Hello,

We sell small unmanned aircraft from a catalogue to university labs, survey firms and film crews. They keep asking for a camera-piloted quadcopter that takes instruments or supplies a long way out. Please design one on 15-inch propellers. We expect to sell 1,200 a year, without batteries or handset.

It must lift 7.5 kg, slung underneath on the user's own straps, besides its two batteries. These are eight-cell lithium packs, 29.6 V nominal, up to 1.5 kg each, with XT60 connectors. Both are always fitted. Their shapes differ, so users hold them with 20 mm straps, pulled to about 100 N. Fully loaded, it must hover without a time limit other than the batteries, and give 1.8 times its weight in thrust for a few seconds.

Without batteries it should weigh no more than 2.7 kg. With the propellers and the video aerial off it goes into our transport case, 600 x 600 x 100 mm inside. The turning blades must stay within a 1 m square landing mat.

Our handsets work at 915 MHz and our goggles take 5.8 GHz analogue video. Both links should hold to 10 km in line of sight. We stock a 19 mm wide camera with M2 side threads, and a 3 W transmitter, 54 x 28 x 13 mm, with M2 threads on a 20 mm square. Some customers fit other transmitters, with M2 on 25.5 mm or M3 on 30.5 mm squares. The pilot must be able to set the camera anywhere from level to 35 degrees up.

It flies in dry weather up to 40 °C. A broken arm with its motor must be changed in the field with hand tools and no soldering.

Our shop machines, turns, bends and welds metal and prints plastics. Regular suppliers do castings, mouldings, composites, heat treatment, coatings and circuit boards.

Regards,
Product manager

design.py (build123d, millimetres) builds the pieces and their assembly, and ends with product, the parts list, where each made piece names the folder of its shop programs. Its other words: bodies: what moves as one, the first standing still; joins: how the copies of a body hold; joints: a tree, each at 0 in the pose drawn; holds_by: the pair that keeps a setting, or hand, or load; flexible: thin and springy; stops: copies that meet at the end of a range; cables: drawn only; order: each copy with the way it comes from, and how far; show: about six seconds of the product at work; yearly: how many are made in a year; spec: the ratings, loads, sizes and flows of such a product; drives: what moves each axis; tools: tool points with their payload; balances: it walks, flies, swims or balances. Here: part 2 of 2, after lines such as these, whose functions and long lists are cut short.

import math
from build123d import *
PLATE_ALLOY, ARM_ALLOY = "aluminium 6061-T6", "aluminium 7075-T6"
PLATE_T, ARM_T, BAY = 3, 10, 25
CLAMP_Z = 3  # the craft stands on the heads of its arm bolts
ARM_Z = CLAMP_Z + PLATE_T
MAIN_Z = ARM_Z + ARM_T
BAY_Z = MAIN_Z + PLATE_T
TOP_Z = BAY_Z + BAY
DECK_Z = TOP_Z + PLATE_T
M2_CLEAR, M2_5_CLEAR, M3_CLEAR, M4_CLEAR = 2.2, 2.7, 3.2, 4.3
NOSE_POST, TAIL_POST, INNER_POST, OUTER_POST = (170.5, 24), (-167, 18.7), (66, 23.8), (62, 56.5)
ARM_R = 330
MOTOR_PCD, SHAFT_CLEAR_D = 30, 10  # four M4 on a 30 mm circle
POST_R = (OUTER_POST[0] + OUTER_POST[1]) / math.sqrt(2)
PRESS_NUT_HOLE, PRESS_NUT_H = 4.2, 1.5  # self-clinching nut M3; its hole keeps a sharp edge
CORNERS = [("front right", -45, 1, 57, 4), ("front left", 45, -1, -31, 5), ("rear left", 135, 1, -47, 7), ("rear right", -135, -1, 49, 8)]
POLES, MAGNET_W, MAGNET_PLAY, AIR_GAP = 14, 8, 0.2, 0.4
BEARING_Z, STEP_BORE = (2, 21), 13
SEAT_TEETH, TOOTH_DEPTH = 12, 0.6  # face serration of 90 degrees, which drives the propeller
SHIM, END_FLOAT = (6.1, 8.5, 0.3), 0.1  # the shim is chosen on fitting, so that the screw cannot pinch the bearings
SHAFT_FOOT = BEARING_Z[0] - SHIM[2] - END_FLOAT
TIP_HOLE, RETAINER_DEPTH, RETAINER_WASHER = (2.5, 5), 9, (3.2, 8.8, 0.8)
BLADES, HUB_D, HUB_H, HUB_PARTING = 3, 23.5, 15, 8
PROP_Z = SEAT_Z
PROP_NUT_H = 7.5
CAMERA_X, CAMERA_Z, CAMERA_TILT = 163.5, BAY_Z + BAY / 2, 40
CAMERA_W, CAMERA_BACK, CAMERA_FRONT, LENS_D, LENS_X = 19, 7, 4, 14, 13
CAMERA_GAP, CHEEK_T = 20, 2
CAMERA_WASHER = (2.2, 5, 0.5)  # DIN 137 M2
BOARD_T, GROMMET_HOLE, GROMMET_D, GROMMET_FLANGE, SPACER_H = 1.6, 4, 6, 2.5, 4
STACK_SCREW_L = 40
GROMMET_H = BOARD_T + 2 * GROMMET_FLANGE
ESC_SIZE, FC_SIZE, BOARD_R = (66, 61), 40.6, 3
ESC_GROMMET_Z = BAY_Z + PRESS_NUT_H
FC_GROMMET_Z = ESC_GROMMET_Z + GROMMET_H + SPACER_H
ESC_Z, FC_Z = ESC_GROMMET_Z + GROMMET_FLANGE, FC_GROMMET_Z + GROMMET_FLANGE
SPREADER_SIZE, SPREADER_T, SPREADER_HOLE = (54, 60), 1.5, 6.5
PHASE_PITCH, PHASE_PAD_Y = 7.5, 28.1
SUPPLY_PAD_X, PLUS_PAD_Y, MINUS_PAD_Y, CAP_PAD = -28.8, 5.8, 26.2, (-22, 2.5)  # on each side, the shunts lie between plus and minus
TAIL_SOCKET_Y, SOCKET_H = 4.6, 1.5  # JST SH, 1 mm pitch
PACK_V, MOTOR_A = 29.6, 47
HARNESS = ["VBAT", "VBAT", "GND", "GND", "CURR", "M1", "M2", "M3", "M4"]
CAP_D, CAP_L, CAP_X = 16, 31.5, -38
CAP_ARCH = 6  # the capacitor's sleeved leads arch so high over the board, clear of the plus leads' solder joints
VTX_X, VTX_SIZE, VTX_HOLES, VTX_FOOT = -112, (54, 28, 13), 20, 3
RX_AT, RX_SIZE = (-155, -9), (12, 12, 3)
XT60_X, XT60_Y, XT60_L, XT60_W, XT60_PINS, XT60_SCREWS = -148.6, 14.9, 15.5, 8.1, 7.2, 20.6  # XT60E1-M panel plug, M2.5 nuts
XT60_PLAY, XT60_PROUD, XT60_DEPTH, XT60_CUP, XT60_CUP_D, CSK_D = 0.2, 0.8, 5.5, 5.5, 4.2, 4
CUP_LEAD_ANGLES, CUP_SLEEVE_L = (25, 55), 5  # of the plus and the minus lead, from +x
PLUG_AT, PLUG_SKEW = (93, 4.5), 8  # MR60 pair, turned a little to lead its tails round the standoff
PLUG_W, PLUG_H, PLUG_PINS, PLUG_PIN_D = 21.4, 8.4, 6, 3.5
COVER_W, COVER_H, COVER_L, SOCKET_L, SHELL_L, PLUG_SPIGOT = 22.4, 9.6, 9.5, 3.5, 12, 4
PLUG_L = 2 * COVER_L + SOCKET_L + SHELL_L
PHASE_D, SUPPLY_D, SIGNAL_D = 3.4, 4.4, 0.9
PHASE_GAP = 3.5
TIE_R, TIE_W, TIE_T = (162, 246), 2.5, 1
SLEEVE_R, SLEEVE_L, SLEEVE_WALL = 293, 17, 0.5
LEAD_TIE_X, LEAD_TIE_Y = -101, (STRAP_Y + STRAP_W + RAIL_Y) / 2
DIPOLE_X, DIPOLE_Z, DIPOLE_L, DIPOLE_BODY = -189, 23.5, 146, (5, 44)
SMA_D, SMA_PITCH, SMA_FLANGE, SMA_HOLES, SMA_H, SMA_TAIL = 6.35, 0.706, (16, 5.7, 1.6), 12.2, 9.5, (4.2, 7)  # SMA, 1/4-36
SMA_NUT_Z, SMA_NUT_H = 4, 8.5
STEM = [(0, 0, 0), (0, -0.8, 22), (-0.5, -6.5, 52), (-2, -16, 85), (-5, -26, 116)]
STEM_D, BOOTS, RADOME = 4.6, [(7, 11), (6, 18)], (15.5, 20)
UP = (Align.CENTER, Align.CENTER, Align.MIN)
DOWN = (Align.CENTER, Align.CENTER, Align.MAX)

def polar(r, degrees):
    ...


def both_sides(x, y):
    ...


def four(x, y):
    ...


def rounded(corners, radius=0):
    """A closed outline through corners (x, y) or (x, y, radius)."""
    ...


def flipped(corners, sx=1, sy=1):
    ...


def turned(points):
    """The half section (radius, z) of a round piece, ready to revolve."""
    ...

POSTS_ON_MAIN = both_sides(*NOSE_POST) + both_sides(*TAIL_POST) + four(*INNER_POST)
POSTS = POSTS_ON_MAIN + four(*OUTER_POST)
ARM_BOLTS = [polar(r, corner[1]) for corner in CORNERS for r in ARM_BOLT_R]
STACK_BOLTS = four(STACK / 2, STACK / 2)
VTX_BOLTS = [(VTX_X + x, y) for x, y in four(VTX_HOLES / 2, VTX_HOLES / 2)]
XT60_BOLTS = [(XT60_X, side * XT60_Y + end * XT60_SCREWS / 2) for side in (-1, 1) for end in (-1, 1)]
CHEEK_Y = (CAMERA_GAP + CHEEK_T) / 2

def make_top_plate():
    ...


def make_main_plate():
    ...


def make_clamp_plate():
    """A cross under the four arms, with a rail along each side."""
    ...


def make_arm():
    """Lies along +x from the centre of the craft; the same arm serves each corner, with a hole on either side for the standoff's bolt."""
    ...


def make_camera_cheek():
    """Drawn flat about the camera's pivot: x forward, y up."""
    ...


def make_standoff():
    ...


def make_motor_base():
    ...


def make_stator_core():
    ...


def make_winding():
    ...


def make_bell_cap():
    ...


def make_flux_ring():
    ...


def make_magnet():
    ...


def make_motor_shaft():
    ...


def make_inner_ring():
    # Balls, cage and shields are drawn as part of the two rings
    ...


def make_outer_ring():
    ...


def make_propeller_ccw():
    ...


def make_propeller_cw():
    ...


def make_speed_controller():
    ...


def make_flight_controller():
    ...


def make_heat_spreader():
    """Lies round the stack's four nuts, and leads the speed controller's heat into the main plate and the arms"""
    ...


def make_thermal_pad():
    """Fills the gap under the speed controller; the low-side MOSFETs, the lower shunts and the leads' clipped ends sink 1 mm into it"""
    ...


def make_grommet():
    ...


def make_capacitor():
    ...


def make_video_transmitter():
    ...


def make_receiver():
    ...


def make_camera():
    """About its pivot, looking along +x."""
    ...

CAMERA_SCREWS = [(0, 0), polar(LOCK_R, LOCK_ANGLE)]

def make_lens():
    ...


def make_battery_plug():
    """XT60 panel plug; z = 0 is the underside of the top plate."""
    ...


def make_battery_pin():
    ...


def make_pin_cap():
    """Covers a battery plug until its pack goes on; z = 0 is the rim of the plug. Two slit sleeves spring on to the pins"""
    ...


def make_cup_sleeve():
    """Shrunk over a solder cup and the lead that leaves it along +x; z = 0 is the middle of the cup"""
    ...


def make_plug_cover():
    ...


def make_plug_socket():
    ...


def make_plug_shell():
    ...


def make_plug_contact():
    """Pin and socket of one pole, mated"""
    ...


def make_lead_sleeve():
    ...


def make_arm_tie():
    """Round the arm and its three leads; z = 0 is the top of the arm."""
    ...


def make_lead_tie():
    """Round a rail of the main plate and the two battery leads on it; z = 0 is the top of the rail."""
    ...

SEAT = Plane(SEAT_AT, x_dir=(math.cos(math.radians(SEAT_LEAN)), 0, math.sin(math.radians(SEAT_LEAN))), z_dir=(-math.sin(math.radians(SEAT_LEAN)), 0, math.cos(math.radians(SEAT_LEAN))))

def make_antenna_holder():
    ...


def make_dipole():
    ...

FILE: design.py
def make_antenna_socket():
    length, width, thick = SMA_FLANGE
    with BuildPart() as socket:
        with BuildSketch():
            SlotOverall(length, width, rotation=90)
        extrude(amount=thick)
        with Locations(both_sides(0, SMA_HOLES / 2)):
            Hole(2.6 / 2)
        with Locations((0, 0, thick)):
            Cylinder(SMA_D / 2, SMA_H - thick, align=UP)
        Cylinder(SMA_TAIL[0] / 2, SMA_TAIL[1], align=DOWN)
    return socket.part


def make_antenna_nut():
    with BuildPart() as nut:
        with BuildSketch():
            RegularPolygon(4, 6, major_radius=False)
        extrude(amount=SMA_NUT_H - 2.5)
        Cylinder(3.8, SMA_NUT_H, align=UP)
        Cylinder(SMA_D / 2, SMA_H - SMA_NUT_Z, align=UP, mode=Mode.SUBTRACT)
    return nut.part


def make_video_antenna():
    with BuildPart() as antenna:
        with BuildLine() as line:
            Spline(*STEM, tangents=[(0, 0, 1), Vector(STEM[-1]) - Vector(STEM[-2])])
        with BuildSketch():
            Circle(STEM_D / 2)
        sweep(path=line.line)
        # Two lengths of shrink sleeve stiffen its foot
        for d, h in BOOTS:
            Cylinder(d / 2, h, align=UP)
        d, h = RADOME
        with Locations(Plane(line.line.edge() @ 1, z_dir=line.line.edge() % 1)):
            add(radome(d, h))
    return antenna.part


def radome(d, h):
    with BuildPart() as cap:
        with BuildSketch(Plane.XZ):
            add(rounded([(0, -3), (3, -3), (3.2, -0.8), (5.5, -0.4, 0.4), (5.5, 1), (d / 2, 2.5, 1.5), (d / 2, h, 2), (0, h)]))
        revolve(axis=Axis.Z)
    return cap.part


# ================================================================ standard parts
def tube(bore, outside, length):
    with BuildPart() as ring:
        Cylinder(outside / 2, length, align=UP)
        Hole(bore / 2)
    return ring.part


def screw(d, length, head, key, key_depth):
    """head: (radius, z) from the shank outward and up to the top face."""
    with BuildPart() as bolt:
        revolve(turned([(0, -length), (0.38 * d, -length), (d / 2, 0.12 * d - length), *head, (0, head[-1][1])]), Axis.Z)
        with BuildSketch(Plane.XY.offset(head[-1][1])):
            RegularPolygon(key / 2, 6, major_radius=False)
        extrude(amount=-key_depth, mode=Mode.SUBTRACT)
    return bolt.part


def cap_screw(d, length):
    head, key = {2: (3.8, 1.5), 3: (5.5, 2.5), 4: (7, 3)}[d]
    return screw(d, length, [(d / 2, 0), (head / 2, 0), (head / 2, 0.9 * d), (0.455 * head, d)], key, 0.55 * d)


def button_screw(length):
    with BuildPart() as bolt:
        with BuildSketch(Plane.XZ):
            with BuildLine():
                Polyline((1.3, 1.65), (0, 1.65), (0, -length), (1.15, -length), (1.5, 0.36 - length), (1.5, 0), (2.85, 0), (2.85, 0.25))
                RadiusArc((2.85, 0.25), (1.3, 1.65), -3)
            make_face()
        revolve(axis=Axis.Z)
        with BuildSketch(Plane.XY.offset(1.65)):
            RegularPolygon(1, 6, major_radius=False)
        extrude(amount=-1.1, mode=Mode.SUBTRACT)
    return bolt.part


def make_plug_screw():
    return screw(2.5, 6, [(1.25, 1.25 - CSK_D / 2), (CSK_D / 2, 0)], 1.5, 1)


def make_socket_screw():
    with BuildPart() as bolt:
        revolve(turned([(0, -6.5), (0.2, -6.5), (1.1, -4.7), (1.1, 0), (2.1, 0), (2.1, 1), (1.4, 1.8), (0, 1.8)]), Axis.Z)
        with Locations((0, 0, 1.8)):
            with PolarLocations(0, 2, angular_range=180):
                Box(2.2, 0.5, 1, align=DOWN, mode=Mode.SUBTRACT)
    return bolt.part


def lock_nut(d, flats, hex_h, height, flange=0):
    with BuildPart() as nut:
        with BuildSketch():
            RegularPolygon(flats / 2, 6, major_radius=False)
        extrude(amount=hex_h)
        Cylinder(0.47 * flats, height, align=UP)
        fillet(nut.edges().sort_by(Axis.Z)[-1], 0.07 * flats)
        # The rim is rolled over the nylon insert
        with Locations((0, 0, height)):
            Cylinder(0.385 * flats, 0.04 * flats, align=DOWN, mode=Mode.SUBTRACT)
        if flange:
            revolve(turned([(0, 0), (flange / 2, 0), (flange / 2, 0.8), (flats / 2 - 0.3, 1.8), (0, 1.8)]), Axis.Z)
        Hole(d / 2)
    return nut.part


def make_press_nut():
    with BuildPart() as nut:
        Cylinder(6.3 / 2, PRESS_NUT_H, align=UP)
        Cylinder(PRESS_NUT_HOLE / 2, 0.9, align=DOWN)
        Hole(3 / 2)
    return nut.part


# ================================================================ places
OVER = Rot(180, 0, 0)
ARMS = [Rot(0, 0, corner[1]) for corner in CORNERS]
HANDS = [corner[2] for corner in CORNERS]  # which side of its arm is nearer the craft's long axis
MOTORS = [arm * Pos(ARM_R, 0, MAIN_Z) for arm in ARMS]
BELLS = [Pos(motor.position) * Rot(0, 0, corner[3] + corner[4] * 360 / SEAT_TEETH) for motor, corner in zip(MOTORS, CORNERS)]
PROPS = [Pos(motor.position) * Pos(0, 0, PROP_Z) * Rot(0, 0, corner[3]) for motor, corner in zip(MOTORS, CORNERS)]
PLUGS = [arm * Pos(PLUG_AT[0], hand * PLUG_AT[1], MAIN_Z + COVER_H / 2) * Rot(0, 0, -hand * PLUG_SKEW) for arm, hand in zip(ARMS, HANDS)]
XT60S = [Pos(XT60_X, side * XT60_Y, TOP_Z) * Rot(0, 0, 90 - 90 * side) for side in (-1, 1)]
CUPS = [Location((XT60_X, side * (XT60_Y + pin * XT60_PINS / 2), TOP_Z - XT60_DEPTH - XT60_CUP / 2), side * angle) for side in (-1, 1) for pin, angle in zip((-1, 1), CUP_LEAD_ANGLES)]
LEAD_TIES = [Location((LEAD_TIE_X, side * LEAD_TIE_Y, BAY_Z), 90 - 90 * side) for side in (-1, 1)]
CAMERA = Pos(CAMERA_X, 0, CAMERA_Z)
CAMERA_SEATS = [CAMERA * Pos(x, side * (CAMERA_GAP / 2 + CHEEK_T), z) * Rot(-90 * side, 0, 0) for side in (-1, 1) for x, z in CAMERA_SCREWS]
TIE_HEADS = (180, 0, 180, 180)


# ================================================================ wiring
INSULATION = {"black": "#1b1b1e plastic", "red": "#d3261f plastic", "blue": "#2a49b5 plastic", "yellow": "#e8c21c plastic", "white": "#e6e6e6 plastic", "green": "#2c8c45 plastic", "brown": "#b5825a plastic"}


def wire(d, colour, points, start, end, last="frame"):
    """A lead through points; it leaves along start, arrives along end, and between them follows the chords."""
    p = [Vector(q) for q in points]
    ways = [Vector(start), *((b - a).normalized() + (c - b).normalized() for a, b, c in zip(p, p[1:], p[2:])), Vector(end)]
    bodies = ["frame"] * (len(p) - 1) + [last]
    return {"d": d, "finish": INSULATION[colour], "through": [[body, list(q), list(w.normalized())] for body, q, w in zip(bodies, p, ways)]}


def routed(d, colour, stations):
    """A lead through stations (place, point, direction), each given in its own place."""
    through = [["frame", list((place * Pos(point)).position), list(((place * Pos(way)).position - place.position).normalized())] for place, point, way in stations]
    return {"d": d, "finish": INSULATION[colour], "through": through}


def motor_leads():
    out, lie, sleeved = (1, 0, 0), MAIN_Z + PHASE_D / 2 + 0.1, MAIN_Z + PHASE_D / 2 + 0.1 + SLEEVE_WALL
    for arm, plug in zip(ARMS, PLUGS):
        for k in (-1, 0, 1):
            along = [(TIE_R[0] - 4, lie), (TIE_R[0] + 4, lie), (TIE_R[1] + 4, lie), (SLEEVE_R - 2, sleeved), (ARM_R - 18.5, sleeved)]
            yield routed(PHASE_D, "black", [(plug, (PLUG_L - 3, k * PLUG_PINS, 0), out), (plug, (PLUG_L + 1, k * PLUG_PINS, 0), out), *[(arm, (r, k * PHASE_GAP, z), out) for r, z in along]])


def controller_tails():
    """From each plug, on both sides of the outer standoff and over the press nuts, up onto the controller's pads."""
    inward, level = (-1, 0, 0), ESC_Z + BOARD_T + PHASE_D / 2
    for arm, plug, hand, corner in zip(ARMS, PLUGS, HANDS, CORNERS):
        sx, sy = (math.copysign(1, v) for v in polar(1, corner[1]))
        for k, at_post, further, turn, arrive in ((-1, -0.6, -3, -0.35, 0.65), (0, 9.3, 6, -0.45, 0.85), (1, 13.2, 10.2, -0.35, 1.4)):
            pad = (sx * (k + 1.5) * PHASE_PITCH, sy * PHASE_PAD_Y, level)
            yield routed(PHASE_D, "black", [(plug, (3, hand * k * PLUG_PINS, 0), inward), (plug, (0, hand * k * PLUG_PINS, 0), inward),
                                            (arm, (POST_R - 3, hand * at_post, BAY_Z + 2.6), (-1, hand * 0.2 * (k == 0), 0.12)), (arm, (62, hand * further, level - 1.3), (-1, hand * turn, 0.12)),
                                            (Pos(), pad, (-sx * arrive, -sy, 0))])


def battery_leads():
    """From the plugs' cups in a loop to the tie on the rail, and past the inner standoff to the controller."""
    level, past = ESC_Z + BOARD_T + SUPPLY_D / 2, INNER_POST[1] + 5.5
    runs = [("red", (-123, 35, 34), (1, 0.45, -0.35), 1, PLUS_PAD_Y, -0.8), ("black", (-127, 41, 25.5), (1, 0.15, -0.35), 0, MINUS_PAD_Y, -0.1)]
    for cup, (colour, loop, swing, row, pad, arrive) in zip(CUPS, 2 * runs):
        side, tied = math.copysign(1, cup.position.Y), BAY_Z + (row + 0.5) * (SUPPLY_D + 0.1)
        points = [loop, (LEAD_TIE_X, LEAD_TIE_Y, tied), (-INNER_POST[0], past, tied + 4), (SUPPLY_PAD_X, pad, level)]
        ways = [swing, (1, 0, 0), (1, -0.3 * row - 0.1, 0.1 * row), (1, arrive, 0)]
        sleeved = [(cup, (x, 0, 0), (1, 0, 0)) for x in (XT60_CUP_D / 2, CUP_SLEEVE_L)]
        yield routed(SUPPLY_D, colour, sleeved + [(Pos(), p, w) for p, w in zip(flipped(points, sy=side), flipped(ways, sy=side))])


def signal_leads():
    fore, aft = (1, 0, 0), (-1, 0, 0)
    edge, above, below = FC_SIZE / 2, FC_Z + BOARD_T + SOCKET_H, FC_Z - SOCKET_H
    for k, net in enumerate(HARNESS):
        y, colour = k - (len(HARNESS) - 1) / 2, {"VBAT": "red", "GND": "black", "CURR": "yellow"}.get(net, "blue")
        yield wire(SIGNAL_D, colour, [(ESC_SIZE[0] / 2 - 1, y, ESC_Z + BOARD_T + SOCKET_H), (43, y, 24), (49, y, 29.5), (43, y, 35), (edge - 1, y, below)], fore, aft)
    for y, colour in ((-1, "red"), (0, "black"), (1, "yellow")):
        yield wire(SIGNAL_D, colour, [(edge - 1, y, above), (50, y, 39), (100, y, 30), (135, y, 27), (CAMERA_X - CAMERA_BACK, y, CAMERA_Z + 4)], fore, fore, "camera")
    for k, colour in enumerate(("red", "red", "black", "black", "yellow", "green")):
        y = 2.5 - k
        yield wire(SIGNAL_D, colour, [(1 - edge, TAIL_SOCKET_Y + y, above), (-45, TAIL_SOCKET_Y + y, 37.5), (-66, TAIL_SOCKET_Y + y, 37.3), (-75.5, TAIL_SOCKET_Y + y, 31), (VTX_X + VTX_SIZE[0] / 2 + 1.5, TAIL_SOCKET_Y + y, BAY_Z + 6)], aft, aft)
    for k, colour in enumerate(("red", "black", "white", "green")):
        y = 1.5 - k
        yield wire(SIGNAL_D, colour, [(1 - edge, y - TAIL_SOCKET_Y, above), (-48, y - 7, 37), (-80, y - 17, 24), (-110, y - 17.5, 21), (-136, y - 17, 20.5), (RX_AT[0] + RX_SIZE[0] / 2, RX_AT[1] + y, BAY_Z + 1.2)], aft, (-1, 0.4, 0))
    for side, colour in ((-1, "red"), (1, "black")):
        yield wire(1.2, colour, [(CAP_X, side * 3.75, BAY_Z + CAP_D / 2), (SUPPLY_PAD_X, side * CAP_PAD[1], ESC_Z + BOARD_T + CAP_ARCH), (CAP_PAD[0], side * CAP_PAD[1], ESC_Z + BOARD_T)], fore, (0, 0, -1))
    tail = SEAT.from_local_coords((0, 0, -SMA_TAIL[1]))
    yield wire(1.8, "brown", [tail, (-172, 1.5, 23), (VTX_X - VTX_SIZE[0] / 2 - 3, 5, BAY_Z + 6)], -SEAT.z_dir, fore)
    yield wire(1.1, "black", [(DIPOLE_X + 7, 0, DIPOLE_Z), (-177, -0.8, 22.8), (-169, -6, 22), (RX_AT[0] - 5, RX_AT[1], BAY_Z + 2.5)], fore, fore)


if __name__ == "__main__":
    arm, cheek, standoff, press_nut = make_arm(), make_camera_cheek(), make_standoff(), make_press_nut()
    base, core, winding, cap, ring, magnet, shaft = make_motor_base(), make_stator_core(), make_winding(), make_bell_cap(), make_flux_ring(), make_magnet(), make_motor_shaft()
    inner, outer, ccw, cw = make_inner_ring(), make_outer_ring(), make_propeller_ccw(), make_propeller_cw()
    body_screw, arm_bolt, post_bolt, stack_screw = button_screw(8), cap_screw(3, 18), cap_screw(3, 25), cap_screw(3, STACK_SCREW_L)
    motor_screw, camera_screw, vtx_screw = cap_screw(4, 16), cap_screw(2, 6), cap_screw(2, 8)
    shim, camera_washer = tube(*SHIM), tube(*CAMERA_WASHER)

    washer, prop_nut, stack_nut = tube(*RETAINER_WASHER), lock_nut(6, 10, 5.2, PROP_NUT_H, 13), lock_nut(3, 5.5, 2.4, 4)
    grommet, spacer, xt60, xt60_pin, plug_screw = make_grommet(), tube(M3_CLEAR, GROMMET_D, SPACER_H), make_battery_plug(), make_battery_pin(), make_plug_screw()
    cover, socket, shell, contact = make_plug_cover(), make_plug_socket(), make_plug_shell(), make_plug_contact()
    sleeve, cup_sleeve, arm_tie, lead_tie, socket_screw = make_lead_sleeve(), make_cup_sleeve(), make_arm_tie(), make_lead_tie(), make_socket_screw()
    pin_cap = make_pin_cap()
    assembly = Compound(children=[
        Location((0, 0, CLAMP_Z)) * make_clamp_plate(),  # Clamp plate-1
        *[at * Pos(0, 0, ARM_Z) * arm for at in ARMS],  # Arm
        Location((0, 0, MAIN_Z)) * make_main_plate(),  # Main plate-1
        Location((0, 0, TOP_Z)) * make_top_plate(),  # Top plate-1
        *[Pos(*p, BAY_Z) * press_nut for p in ARM_BOLTS + STACK_BOLTS],  # Press nut
        *[Pos(*p, CLAMP_Z) * OVER * arm_bolt for p in ARM_BOLTS],  # Arm bolt
        *[Pos(*p, CLAMP_Z) * OVER * post_bolt for p in four(*OUTER_POST)],  # Standoff bolt
        *[Pos(*p, BAY_Z) * standoff for p in POSTS],  # Standoff
        *[Pos(*p, DECK_Z) * body_screw for p in POSTS],  # Top screw
        *[Pos(*p, MAIN_Z) * OVER * body_screw for p in POSTS_ON_MAIN],  # Bottom screw
        *[at * base for at in MOTORS],  # Motor base
        *[at * core for at in MOTORS],  # Stator core
        *[at * winding for at in MOTORS],  # Winding
        *[at * Pos(0, 0, z) * outer for at in MOTORS for z in BEARING_Z],  # Bearing outer ring
        *[at * Pos(0, 0, z) * inner for at in MOTORS for z in BEARING_Z],  # Bearing inner ring
        *[at * shaft for at in BELLS],  # Motor shaft
        *[at * cap for at in BELLS],  # Bell cap
        *[at * ring for at in BELLS],  # Flux ring
        *[at * Rot(0, 0, k * 360 / POLES) * magnet for at in BELLS for k in range(POLES)],  # Magnet
        *[at * Pos(0, 0, BEARING_Z[0]) * OVER * shim for at in BELLS],  # Shaft shim
        *[at * Pos(0, 0, SHAFT_FOOT) * OVER * washer for at in BELLS],  # Shaft washer
        *[at * Pos(0, 0, SHAFT_FOOT - RETAINER_WASHER[2]) * OVER * body_screw for at in BELLS],  # Shaft screw
        *[at * Pos(*polar(MOTOR_PCD / 2, 45 + 90 * k), -ARM_T) * OVER * motor_screw for at in MOTORS for k in range(4)],  # Motor screw
        *[at * ccw for at in PROPS[0::2]],  # Propeller CCW
        *[at * cw for at in PROPS[1::2]],  # Propeller CW
        *[at * Pos(0, 0, HUB_H) * prop_nut for at in PROPS],  # Propeller nut
        *[Pos(*p, CLAMP_Z) * OVER * stack_screw for p in STACK_BOLTS],  # Stack screw
        Location((0, 0, BAY_Z)) * make_heat_spreader(),  # Heat spreader-1
        Location((0, 0, BAY_Z + SPREADER_T)) * make_thermal_pad(),  # Thermal pad-1
        Location((0, 0, ESC_Z)) * make_speed_controller(),  # Speed controller-1
        Location((0, 0, FC_Z)) * make_flight_controller(),  # Flight controller-1
        *[Pos(*p, z) * grommet for z in (ESC_GROMMET_Z, FC_GROMMET_Z) for p in STACK_BOLTS],  # Grommet
        *[Pos(*p, ESC_GROMMET_Z + GROMMET_H) * spacer for p in STACK_BOLTS],  # Stack spacer
        *[Pos(*p, FC_GROMMET_Z + GROMMET_H) * stack_nut for p in STACK_BOLTS],  # Stack nut
        Location((CAP_X, 0, BAY_Z + CAP_D / 2), (0, -90, 0)) * make_capacitor(),  # Capacitor-1
        Location((VTX_X, 0, BAY_Z)) * make_video_transmitter(),  # Video transmitter-1
        *[Pos(*p, MAIN_Z) * OVER * vtx_screw for p in VTX_BOLTS],  # Transmitter screw
        Location((*RX_AT, BAY_Z)) * make_receiver(),  # Receiver-1
        *[CAMERA * Pos(0, side * CHEEK_Y + CHEEK_T / 2, 0) * Rot(90, 0, 0) * cheek for side in (-1, 1)],  # Camera cheek
        CAMERA * make_camera(),  # Camera-1
        CAMERA * make_lens(),  # Lens-1
        *[at * camera_washer for at in CAMERA_SEATS],  # Camera washer
        *[at * Pos(0, 0, CAMERA_WASHER[2]) * camera_screw for at in CAMERA_SEATS],  # Camera screw
        *[at * xt60 for at in XT60S],  # Battery plug
        *[at * Pos(p) * xt60_pin for at in XT60S for p in both_sides(0, XT60_PINS / 2)],  # Battery pin
        *[at * cup_sleeve for at in CUPS],  # Cup sleeve
        *[Pos(*p, DECK_Z) * plug_screw for p in XT60_BOLTS],  # Plug screw
        *[at * Pos(0, 0, PLATE_T + XT60_PROUD) * pin_cap for at in XT60S],  # Pin cap
        *[at * socket for at in PLUGS],  # Plug socket
        *[at * shell for at in PLUGS],  # Plug shell
        *[at * end * cover for at in PLUGS for end in (Pos(), Location((PLUG_L, 0, 0), 180))],  # Plug cover
        *[at * Pos(0, k * PLUG_PINS, 0) * contact for at in PLUGS for k in (-1, 0, 1)],  # Plug contact
        *[at * Pos(SLEEVE_R, 0, MAIN_Z + PHASE_D / 2 + 0.1 + SLEEVE_WALL) * sleeve for at in ARMS],  # Lead sleeve
        *[at * Location((r, 0, MAIN_Z), turn) * arm_tie for at, turn in zip(ARMS, TIE_HEADS) for r in TIE_R],  # Arm tie
        *[at * lead_tie for at in LEAD_TIES],  # Lead tie
        Location((0, 0, 0)) * make_antenna_holder(),  # Antenna holder-1
        Location((DIPOLE_X, 0, DIPOLE_Z)) * make_dipole(),  # Dipole-1
        SEAT.location * make_antenna_socket(),  # Antenna socket-1
        *[SEAT.location * Pos(*p, SMA_FLANGE[2]) * socket_screw for p in both_sides(0, SMA_HOLES / 2)],  # Socket screw
        SEAT.location * Pos(0, 0, SMA_NUT_Z) * make_antenna_nut(),  # Antenna nut-1
        SEAT.location * Pos(0, 0, SMA_NUT_Z + SMA_NUT_H) * make_video_antenna(),  # Video antenna-1
    ])


# ================================================================ product
def copies(name, count, group=0):
    """The names of count copies; group 1 gives the next count, and so on."""
    return [f"{name}-{group * count + k + 1}" for k in range(count)]


def thread(d, pitch, start, end, male=False):
    return {"male": male, "d": d, "pitch": pitch, "from": list(start), "to": list(end)}


def put(names, way=None, travel=60, **more):
    return {"put": [names] if isinstance(names, str) else names, **({"from": list(way), "travel": travel} if way else {}), **more}


ABOVE, BELOW = (0, 0, 1), (0, 0, -1)
ROTORS = [corner[0] + " rotor" for corner in CORNERS]
PROPELLERS = ["Propeller CCW-1", "Propeller CW-1", "Propeller CCW-2", "Propeller CW-2"]


def rotor_parts(k):
    single = [f"{name}-{k + 1}" for name in ("Motor shaft", "Bell cap", "Flux ring", "Shaft shim", "Shaft washer", "Shaft screw", "Propeller nut")]
    return single + [PROPELLERS[k]] + copies("Magnet", POLES, k) + copies("Bearing inner ring", 2, k)


def corner_joins(k):
    n = k + 1
    return [[f"Stator core-{n}", f"Motor base-{n}", "glue"], [f"Motor shaft-{n}", f"Bell cap-{n}", "press"],
            [f"Bell cap-{n}", f"Flux ring-{n}", "press"], *[[name, f"Motor base-{n}", "press"] for name in copies("Bearing outer ring", 2, k)],
            *[[name, f"Motor shaft-{n}", "press"] for name in copies("Bearing inner ring", 2, k)],
            *[[name, f"Flux ring-{n}", "glue"] for name in copies("Magnet", POLES, k)],
            *[[name, f"Arm-{n}", "tie"] for name in copies("Arm tie", 2, k)]]


def locked_threads():
    """Each screw with the piece that it goes into."""
    posts, nuts = copies("Standoff", 12), copies("Press nut", 12)
    return [*zip(copies("Top screw", 12), posts), *zip(copies("Bottom screw", 8) + copies("Standoff bolt", 4), posts),
            *zip(copies("Arm bolt", 8) + copies("Stack screw", 4), nuts), *zip(copies("Shaft screw", 4), copies("Motor shaft", 4)),
            *[(name, base) for k, base in enumerate(copies("Motor base", 4)) for name in copies("Motor screw", 4, k)],
            *[(name, "Video transmitter-1") for name in copies("Transmitter screw", 4)],
            *[(name, plug) for k, plug in enumerate(copies("Battery plug", 2)) for name in copies("Plug screw", 2, k)]]


def motor_steps(k):
    n = k + 1
    outer, inner = copies("Bearing outer ring", 2, k), copies("Bearing inner ring", 2, k)
    bell = [put(f"Bell cap-{n}"), put(f"Motor shaft-{n}", BELOW), put(f"Flux ring-{n}", BELOW), put(copies("Magnet", POLES, k), BELOW, 30)]
    # The shaft goes into the upper bearing while a tubular anvil backs its inner ring through the empty lower seat.
    # The lower bearing follows, under a punch that bears on both its rings, with the base held by its flange
    motor = [put(f"Motor base-{n}"), put([outer[1], inner[1]], ABOVE, 20), put([f"Stator core-{n}", f"Winding-{n}"], ABOVE, 40), put(f"@bell {n}", ABOVE),
             put([outer[0], inner[0]], BELOW, 20), put(f"Shaft shim-{n}", BELOW, 20), put(f"Shaft washer-{n}", BELOW, 20), put(f"Shaft screw-{n}", BELOW, 20)]
    return [{"group": f"bell {n}", "steps": bell}, {"group": f"motor {n}", "steps": motor}, put(f"@motor {n}", ABOVE, 30), put(copies("Motor screw", 4, k), BELOW, 30)]


def plug_parts(k):
    return [f"Plug socket-{k + 1}", f"Plug shell-{k + 1}", *copies("Plug cover", 2, k), *copies("Plug contact", 3, k)]


ANODISED = "#1b1b1f anodised"
FRAME_BLACK, STEEL, BLACK_STEEL, YELLOW = "#2b2a2e anodised", "stainless steel", "blackened steel", "#f7b51e plastic"
STATOR, MR60, XT60 = "wound stator 4214, 12 slots, 400 rpm/V, 8S, 47 A, 65 A peak", "MR60 three-pole plug pair with covers, 60 A peak", "XT60E1-M panel plug, 60 A"
FPV_CAMERA, ANTENNA = "FPV camera 19 x 19, 1500 TVL, 2.1 mm lens, 5 V 0.6 W", "5.8 GHz RHCP antenna, 150 mm, SMA"

product = {
    "name": "15-inch long-range FPV quadcopter",
    "yearly": 1200,
    "pieces": {
        "Top plate": {"folder": "top_plate", "material": PLATE_ALLOY, "finish": FRAME_BLACK},
        "Main plate": {"folder": "main_plate", "material": PLATE_ALLOY, "finish": FRAME_BLACK},
        "Clamp plate": {"folder": "clamp_plate", "material": PLATE_ALLOY, "finish": FRAME_BLACK},
        "Arm": {"folder": "arm", "material": ARM_ALLOY, "finish": FRAME_BLACK},
        "Camera cheek": {"folder": "camera_cheek", "material": PLATE_ALLOY, "finish": FRAME_BLACK},
        "Heat spreader": {"folder": "heat_spreader", "material": PLATE_ALLOY, "finish": ANODISED},
        "Standoff": {"folder": "standoff", "material": "aluminium 6061-T6", "finish": ANODISED},
        "Motor base": {"folder": "motor_base", "material": "aluminium 6061-T6", "finish": ANODISED},
        "Bell cap": {"folder": "bell_cap", "material": "aluminium 7075-T6", "finish": ANODISED},
        "Flux ring": {"folder": "flux_ring", "material": "structural steel S355", "finish": "#38383c paint"},
        "Motor shaft": {"folder": "motor_shaft", "material": "stainless steel 420", "finish": STEEL},
        "Propeller CCW": {"folder": "propeller_ccw", "material": "PA6-GF30", "finish": "#2e2d33 plastic"},
        "Propeller CW": {"folder": "propeller_cw", "material": "PA6-GF30", "finish": "#2e2d33 plastic"},
        "Antenna holder": {"folder": "antenna_holder", "material": "PA12", "finish": "black plastic"},  # TPU on the original, which the printer does not take
        "Speed controller": {"folder": "speed_controller", "material": "FR4", "finish": "black plastic"},
        "Flight controller": {"folder": "flight_controller", "material": "FR4", "finish": "black plastic"},
        "Stator core": {"bought": STATOR, "material": "electrical steel M270-35A", "finish": "#33403a paint", "grams": 65},
        "Winding": {"bought": STATOR, "material": "copper", "finish": "copper", "grams": 58},
        "Magnet": {"bought": "arc magnet N52SH 14 x 8 x 1.5", "material": "neodymium", "finish": "nickel", "grams": 1.25},
        # Ordered as 696ZZ: a shield on each face, greased for life
        "Bearing outer ring": {"bought": "BEARING 696"},
        "Bearing inner ring": {"bought": "BEARING 696"},
        "Shaft shim": {"bought": "shim washer 6.1 x 8.5 x 0.3", "material": "stainless steel 304", "finish": STEEL, "grams": 0.06},
        "Shaft washer": {"bought": "washer 3.2 x 8.8 x 0.8", "material": "stainless steel 304", "finish": STEEL, "grams": 0.3},
        "Shaft screw": {"bought": "ISO7380 M3x8", "finish": STEEL},
        "Motor screw": {"bought": "ISO4762 M4x16", "finish": BLACK_STEEL},
        # All four shafts have right-hand threads; the nylon inserts lock the nuts
        "Propeller nut": {"bought": "flanged nylon-insert nut M6", "material": "steel", "finish": BLACK_STEEL, "grams": 3, "threads": [thread(6, 1, (0, 0, 0), (0, 0, PROP_NUT_H))]},
        "Press nut": {"bought": "CLINCH M3"},
        "Arm bolt": {"bought": "ISO4762 M3x18", "finish": BLACK_STEEL},
        "Standoff bolt": {"bought": "ISO4762 M3x25", "finish": BLACK_STEEL},
        "Stack screw": {"bought": "socket cap screw M3 x 40, threaded to the head", "material": "steel", "finish": BLACK_STEEL, "grams": 2.1, "threads": [thread(3, 0.5, (0, 0, -0.5), (0, 0, -STACK_SCREW_L), True)]},
        "Top screw": {"bought": "ISO7380 M3x8", "finish": STEEL},
        "Bottom screw": {"bought": "ISO7380 M3x8", "finish": STEEL},
        "Stack nut": {"bought": "ISO10511 M3"},
        "Grommet": {"bought": "M3 flight stack grommet", "material": "silicone", "finish": "blue rubber", "grams": 0.15},
        "Thermal pad": {"bought": "soft silicone thermal pad 6 W/mK, 54 x 60 x 2.5, die-cut", "material": "silicone", "finish": "grey rubber", "grams": 24.5},
        "Stack spacer": {"bought": "nylon spacer 3.2 x 6 x 4", "material": "PA6", "finish": "black plastic", "grams": 0.1},
        "Capacitor": {"bought": "low-ESR electrolytic capacitor 1500 uF 50 V, 16 x 31.5", "material": "aluminium", "finish": "#1c1c22 plastic", "grams": 9},
        "Video transmitter": {"bought": "5.8 GHz video transmitter 3 W with heat sink, 9 to 36 V", "material": "aluminium", "finish": ANODISED, "grams": 32.5,
                              "threads": [thread(2, 0.4, (*p, 0), (*p, 6)) for p in four(VTX_HOLES / 2, VTX_HOLES / 2)]},
        "Transmitter screw": {"bought": "ISO4762 M2x8", "finish": BLACK_STEEL},
        "Receiver": {"bought": "915 MHz receiver 12 x 12, 5 V 0.5 W", "material": "FR4", "finish": "#20242a plastic", "grams": 0.6},
        "Camera": {"bought": FPV_CAMERA, "material": "ABS", "finish": "black plastic", "grams": 5.5,
                   "threads": [thread(2, 0.4, (x, side * CAMERA_GAP / 2, z), (x, side * (CAMERA_GAP / 2 - 4), z)) for side in (-1, 1) for x, z in CAMERA_SCREWS]},
        "Lens": {"bought": FPV_CAMERA, "material": "glass", "finish": "clear", "grams": 0.3},
        "Camera washer": {"bought": "DIN137 M2"},
        "Camera screw": {"bought": "ISO4762 M2x6", "finish": STEEL},
        # The battery plug's two captive nuts are drawn as threads in its flange
        "Battery plug": {"bought": XT60, "material": "PA6", "finish": "#f59a14 plastic", "grams": 2, "threads": [thread(2.5, 0.45, (*p, 0), (*p, -4)) for p in both_sides(0, XT60_SCREWS / 2)]},
        "Battery pin": {"bought": XT60, "material": "brass", "finish": "brass", "grams": 1.1},
        "Plug screw": {"bought": "small-head countersunk socket screw M2.5 x 6, head 4", "material": "stainless steel 304", "finish": STEEL, "grams": 0.2, "threads": [thread(2.5, 0.45, (0, 0, -1), (0, 0, -6), True)]},
        "Pin cap": {"folder": "pin_cap", "material": "PA12", "finish": "black plastic"},
        "Cup sleeve": {"bought": "heat-shrink sleeve 6 x 12", "material": "rubber", "finish": "black rubber", "grams": 0.1},
        "Plug socket": {"bought": MR60, "material": "PA6", "finish": YELLOW, "grams": 1.6},
        "Plug shell": {"bought": MR60, "material": "PA6", "finish": YELLOW, "grams": 1.6},
        "Plug cover": {"bought": MR60, "material": "PA6", "finish": "#55555c plastic", "grams": 1},
        "Plug contact": {"bought": MR60, "material": "brass", "finish": "brass", "grams": 1.8},
        "Lead sleeve": {"bought": "heat-shrink sleeve 9 x 17", "material": "rubber", "finish": "black rubber", "grams": 0.3},
        "Arm tie": {"bought": "cable tie 2.5 x 100", "material": "PA6", "finish": "black plastic", "grams": 0.25, "flexible": True},
        "Lead tie": {"bought": "cable tie 2.5 x 60", "material": "PA6", "finish": "black plastic", "grams": 0.15, "flexible": True},
        "Dipole": {"bought": "915 MHz T dipole antenna with moulded centre", "material": "TPE", "finish": "black rubber", "grams": 3},
        "Antenna socket": {"bought": "SMA flange socket with MMCX lead", "material": "brass", "finish": "gold", "grams": 3.5, "threads": [thread(SMA_D, SMA_PITCH, (0, 0, SMA_H), (0, 0, 3), True)]},
        "Socket screw": {"bought": "TAPPING 2.2x6.5", "finish": STEEL},
        "Antenna nut": {"bought": ANTENNA, "material": "brass", "finish": "gold", "grams": 2.5, "threads": [thread(SMA_D, SMA_PITCH, (0, 0, 0), (0, 0, SMA_H - SMA_NUT_Z))]},
        "Video antenna": {"bought": ANTENNA, "material": "PC-ABS", "finish": "black plastic", "grams": 10},
    },
    "bodies": {"frame": ["Main plate-1"], **{name: rotor_parts(k) for k, name in enumerate(ROTORS)}, "camera": ["Camera-1", "Lens-1", *copies("Camera washer", 4), *copies("Camera screw", 4)]},
    "joins": [
        *[join for k in range(4) for join in corner_joins(k)],
        *[[name, into, "glue"] for name, into in locked_threads()],
        # The plate's metal flows into the undercut of each nut, whose shank is drawn smooth at the size of its hole
        *[[name, "Main plate-1", "press"] for name in copies("Press nut", 12)],
        *[[name, "Main plate-1", "tie"] for name in copies("Lead tie", 2)],
        ["Heat spreader-1", "Main plate-1", "glue"], ["Thermal pad-1", "Heat spreader-1", "glue"],  # heat-conducting adhesive
        ["Capacitor-1", "Main plate-1", "glue"], ["Lens-1", "Camera-1", "glue"], ["Dipole-1", "Antenna holder-1", "snap"],
        *[["Antenna holder-1", f"Standoff-{POSTS.index(p) + 1}", "press"] for p in both_sides(*TAIL_POST)],
        *[[name, plug, "press"] for k, plug in enumerate(copies("Battery plug", 2)) for name in copies("Battery pin", 2, k)],  # as the plug comes
        *[[name, f"Battery pin-{k + 1}", "press"] for k, name in enumerate(copies("Cup sleeve", 4))],
        *[[name, pin, "press"] for k, name in enumerate(copies("Pin cap", 2)) for pin in copies("Battery pin", 2, k)],
        ["Receiver-1", "Main plate-1", "glue"],  # sleeved, and stuck down with foam tape
    ],
    "joints": [
        *[{"name": name, "type": "hinge", "on": "frame", "moves": name, "at": list(at.position), "axis": [0, 0, corner[2]]} for name, at, corner in zip(ROTORS, MOTORS, CORNERS)],
        {"name": "camera tilt", "type": "hinge", "on": "frame", "moves": "camera", "at": [CAMERA_X, 0, CAMERA_Z], "axis": [0, -1, 0], "range": [0, CAMERA_TILT], "holds_by": ["Camera screw-2", "Camera cheek-1"]},
    ],
    # The camera is set with its four screws eased, then clamped: they are drawn down solid, and their wave washers only lock them
    "stops": [{"joint": "camera tilt", "at": at, "between": ["Camera screw-2", "Camera cheek-1"]} for at in (0, CAMERA_TILT)],
    # 0.024 N m/A at 47 A and 65 A; unloaded, 400 rpm/V at 33.6 V
    "drives": [{"joint": name, "by": [f"Stator core-{k + 1}", f"Flux ring-{k + 1}"], "rated": 1.1, "peak": 1.5, "speed": 80000, "brake": False} for k, name in enumerate(ROTORS)],
    "tools": [{"on": "Clamp plate-1", "at": [0, 0, CLAMP_Z], "payload_kg": 7.5}],
    "balances": True,
    # Rails
    #   Battery, 29.6 V (33.6 V full): two 8S packs, one on each XT60 plug, by two pairs of 12 AWG leads to the speed controller, its capacitor and its suppressor.
    #     It is not flown on one pack. 65 to 85 A when it hovers with full load. As in all such craft, this rail has no fuse.
    #     The controller's copper takes the 188 A of four motors at their rating. Its shunt of 0.125 milliohm, in the plus line, gives 6.25 mV an ampere to all five processors:
    #     the flight controller counts the charge and holds the packs to the plugs' 120 A, with 260 A for 5 s; the motors' processors cut at 300 A or on a stall.
    #   10 V 0.6 A and 3.3 V 0.6 A on the speed controller: gate drivers, their processors, the shunt's amplifier.
    #   Battery to the flight controller: 0.5 A, through a 2 A fuse. The flight controller watches its voltage.
    #   9 V 2 A on the flight controller: video transmitter.   5 V 2 A: camera, and pads for a buzzer.
    #   4.5 V 1 A, through one diode from 5 V and one from USB: receiver, socket for a satellite receiver, and 3.3 V for processor, gyro, barometer, overlay chip, log memory.
    # Motors: each on its own three half bridges of 60 V, 100 A MOSFETs, by three 14 AWG tails, an MR60 pair and three leads along the arm.
    #   47 A rated, 65 A peak, which is 53 A rms in each lead; the throttle is capped at about 26 V, which give 65 A with this propeller.
    #   They have no brake and no encoder: the controller reads their back-EMF.
    # Nine-wire harness between the boards: battery twice, ground twice, current, four DShot lines.
    # Camera: 5 V, ground, video.   Transmitter: 9 V twice, ground twice, video, control; coax to the SMA socket.   Receiver: 5 V, ground, two serial lines; coax to the dipole.
    #   The thin leads' plugs are not drawn
    # The speed controller loses 24 W in a loaded hover and 73 W at its rating. Pad and spreader (0.15 K/W) lead that into the plates and the arms,
    #   whose outer halves lie in the propellers' wash (1.1 K/W): it rises 30 and 91 K. The transmitter has its own fins, in the open bay.
    # There is no stop button: the handset disarms the drives, as does loss of the link, and pulling the packs isolates them.
    "cables": [*motor_leads(), *controller_tails(), *battery_leads(), *signal_leads()],
    "order": [
        {"group": "main plate", "steps": [put("Main plate-1"), put(copies("Press nut", 12), ABOVE, 10)]},
        # The bolts stand on their heads in the clamp plate, and are the pilots of the arms and the main plate; then they are driven into its nuts
        put("Clamp plate-1"), put(copies("Arm bolt", 8), BELOW, 30), put(copies("Standoff bolt", 4), BELOW, 35),
        *[put(name, ABOVE, 30) for name in copies("Arm", 4)], put("@main plate", ABOVE, 20), put(copies("Stack screw", 4), BELOW, 50),
        # Each standoff is spun down on its screw
        put(copies("Bottom screw", 8), BELOW, 30), put(copies("Standoff", 12), ABOVE, 20),
        put(copies("Lead sleeve", 4), ABOVE, 40), *[step for k in range(4) for step in motor_steps(k)],
        put("Video transmitter-1", ABOVE, 40), put(copies("Transmitter screw", 4), BELOW, 25), put("Receiver-1", ABOVE, 40),
        {"group": "speed controller", "steps": [put("Speed controller-1"), put(copies("Grommet", 4), ABOVE, 10)]},
        {"group": "flight controller", "steps": [put("Flight controller-1"), put(copies("Grommet", 4, 1), ABOVE, 10)]},
        put("Heat spreader-1", ABOVE, 40), put("Thermal pad-1", ABOVE, 40),
        put("@speed controller", ABOVE, 40), put("Capacitor-1", ABOVE, 40), put(copies("Stack spacer", 4), ABOVE, 30), put("@flight controller", ABOVE, 30), put(copies("Stack nut", 4), ABOVE, 20),
        {"group": "camera", "steps": [put(["Camera-1", "Lens-1"]), put("Camera cheek-1", (0, -1, 0), 10), put(copies("Camera washer", 2), (0, -1, 0), 15), put(copies("Camera screw", 2), (0, -1, 0), 15),
                                      put("Camera cheek-2", (0, 1, 0), 10), put(copies("Camera washer", 2, 1), (0, 1, 0), 15), put(copies("Camera screw", 2, 1), (0, 1, 0), 15)]},
        put("@camera", ABOVE, 40),
        {"group": "antenna holder", "steps": [put("Antenna holder-1"), put("Antenna socket-1", SEAT.z_dir, 20), put(copies("Socket screw", 2), SEAT.z_dir, 20), put("Dipole-1", BELOW, 15)]},
        put("@antenna holder", ABOVE, 40),
        *[put(plug_parts(k), ABOVE, 30) for k in range(4)],
        put(copies("Arm tie", 8), in_place="tied"),
        # The battery leads are soldered and sleeved on the bench. Until they are tied, they let the top plate stand 20 above its place
        {"group": "top plate", "steps": [put("Top plate-1"), *[put([f"Battery plug-{k + 1}", *copies("Battery pin", 2, k)], BELOW, 20) for k in range(2)],
                                         put(copies("Cup sleeve", 4), BELOW, 15), put(copies("Plug screw", 4), ABOVE, 15)]},
        put("@top plate", ABOVE, 20), put(copies("Top screw", 12), ABOVE, 20), put(copies("Lead tie", 2), in_place="tied"),
        put(copies("Pin cap", 2), ABOVE, 20),
        put(["Antenna nut-1", "Video antenna-1"], SEAT.z_dir, 20),
        put(PROPELLERS, ABOVE, 40), put(copies("Propeller nut", 4), ABOVE, 20),
    ],
    "show": [
        {"move": {"camera tilt": 30}, "seconds": 1},
        {"move": {name: 360 for name in ROTORS}, "seconds": 1.5},
        {"move": {name: 1800 for name in ROTORS}, "seconds": 2, "steady": True},
        {"move": {name: 2880 + 360 * hand for name, hand in zip(ROTORS, HANDS)}, "seconds": 1.5, "steady": True},
    ],
    # Its loads are a rotor's peak thrust, and a battery strap pulled tight round a rail
    "spec": {"grams": 2250, "volts": PACK_V, "loads": [{"on": "Arm-1", "newtons": 65, "way": list(ABOVE), "at": list(MOTORS[0].position)},
                                                       {"on": "Top plate-1", "newtons": 100, "way": list(ABOVE), "at": [-LEAD_TIE_X, LEAD_TIE_Y, TOP_Z]}]},
}
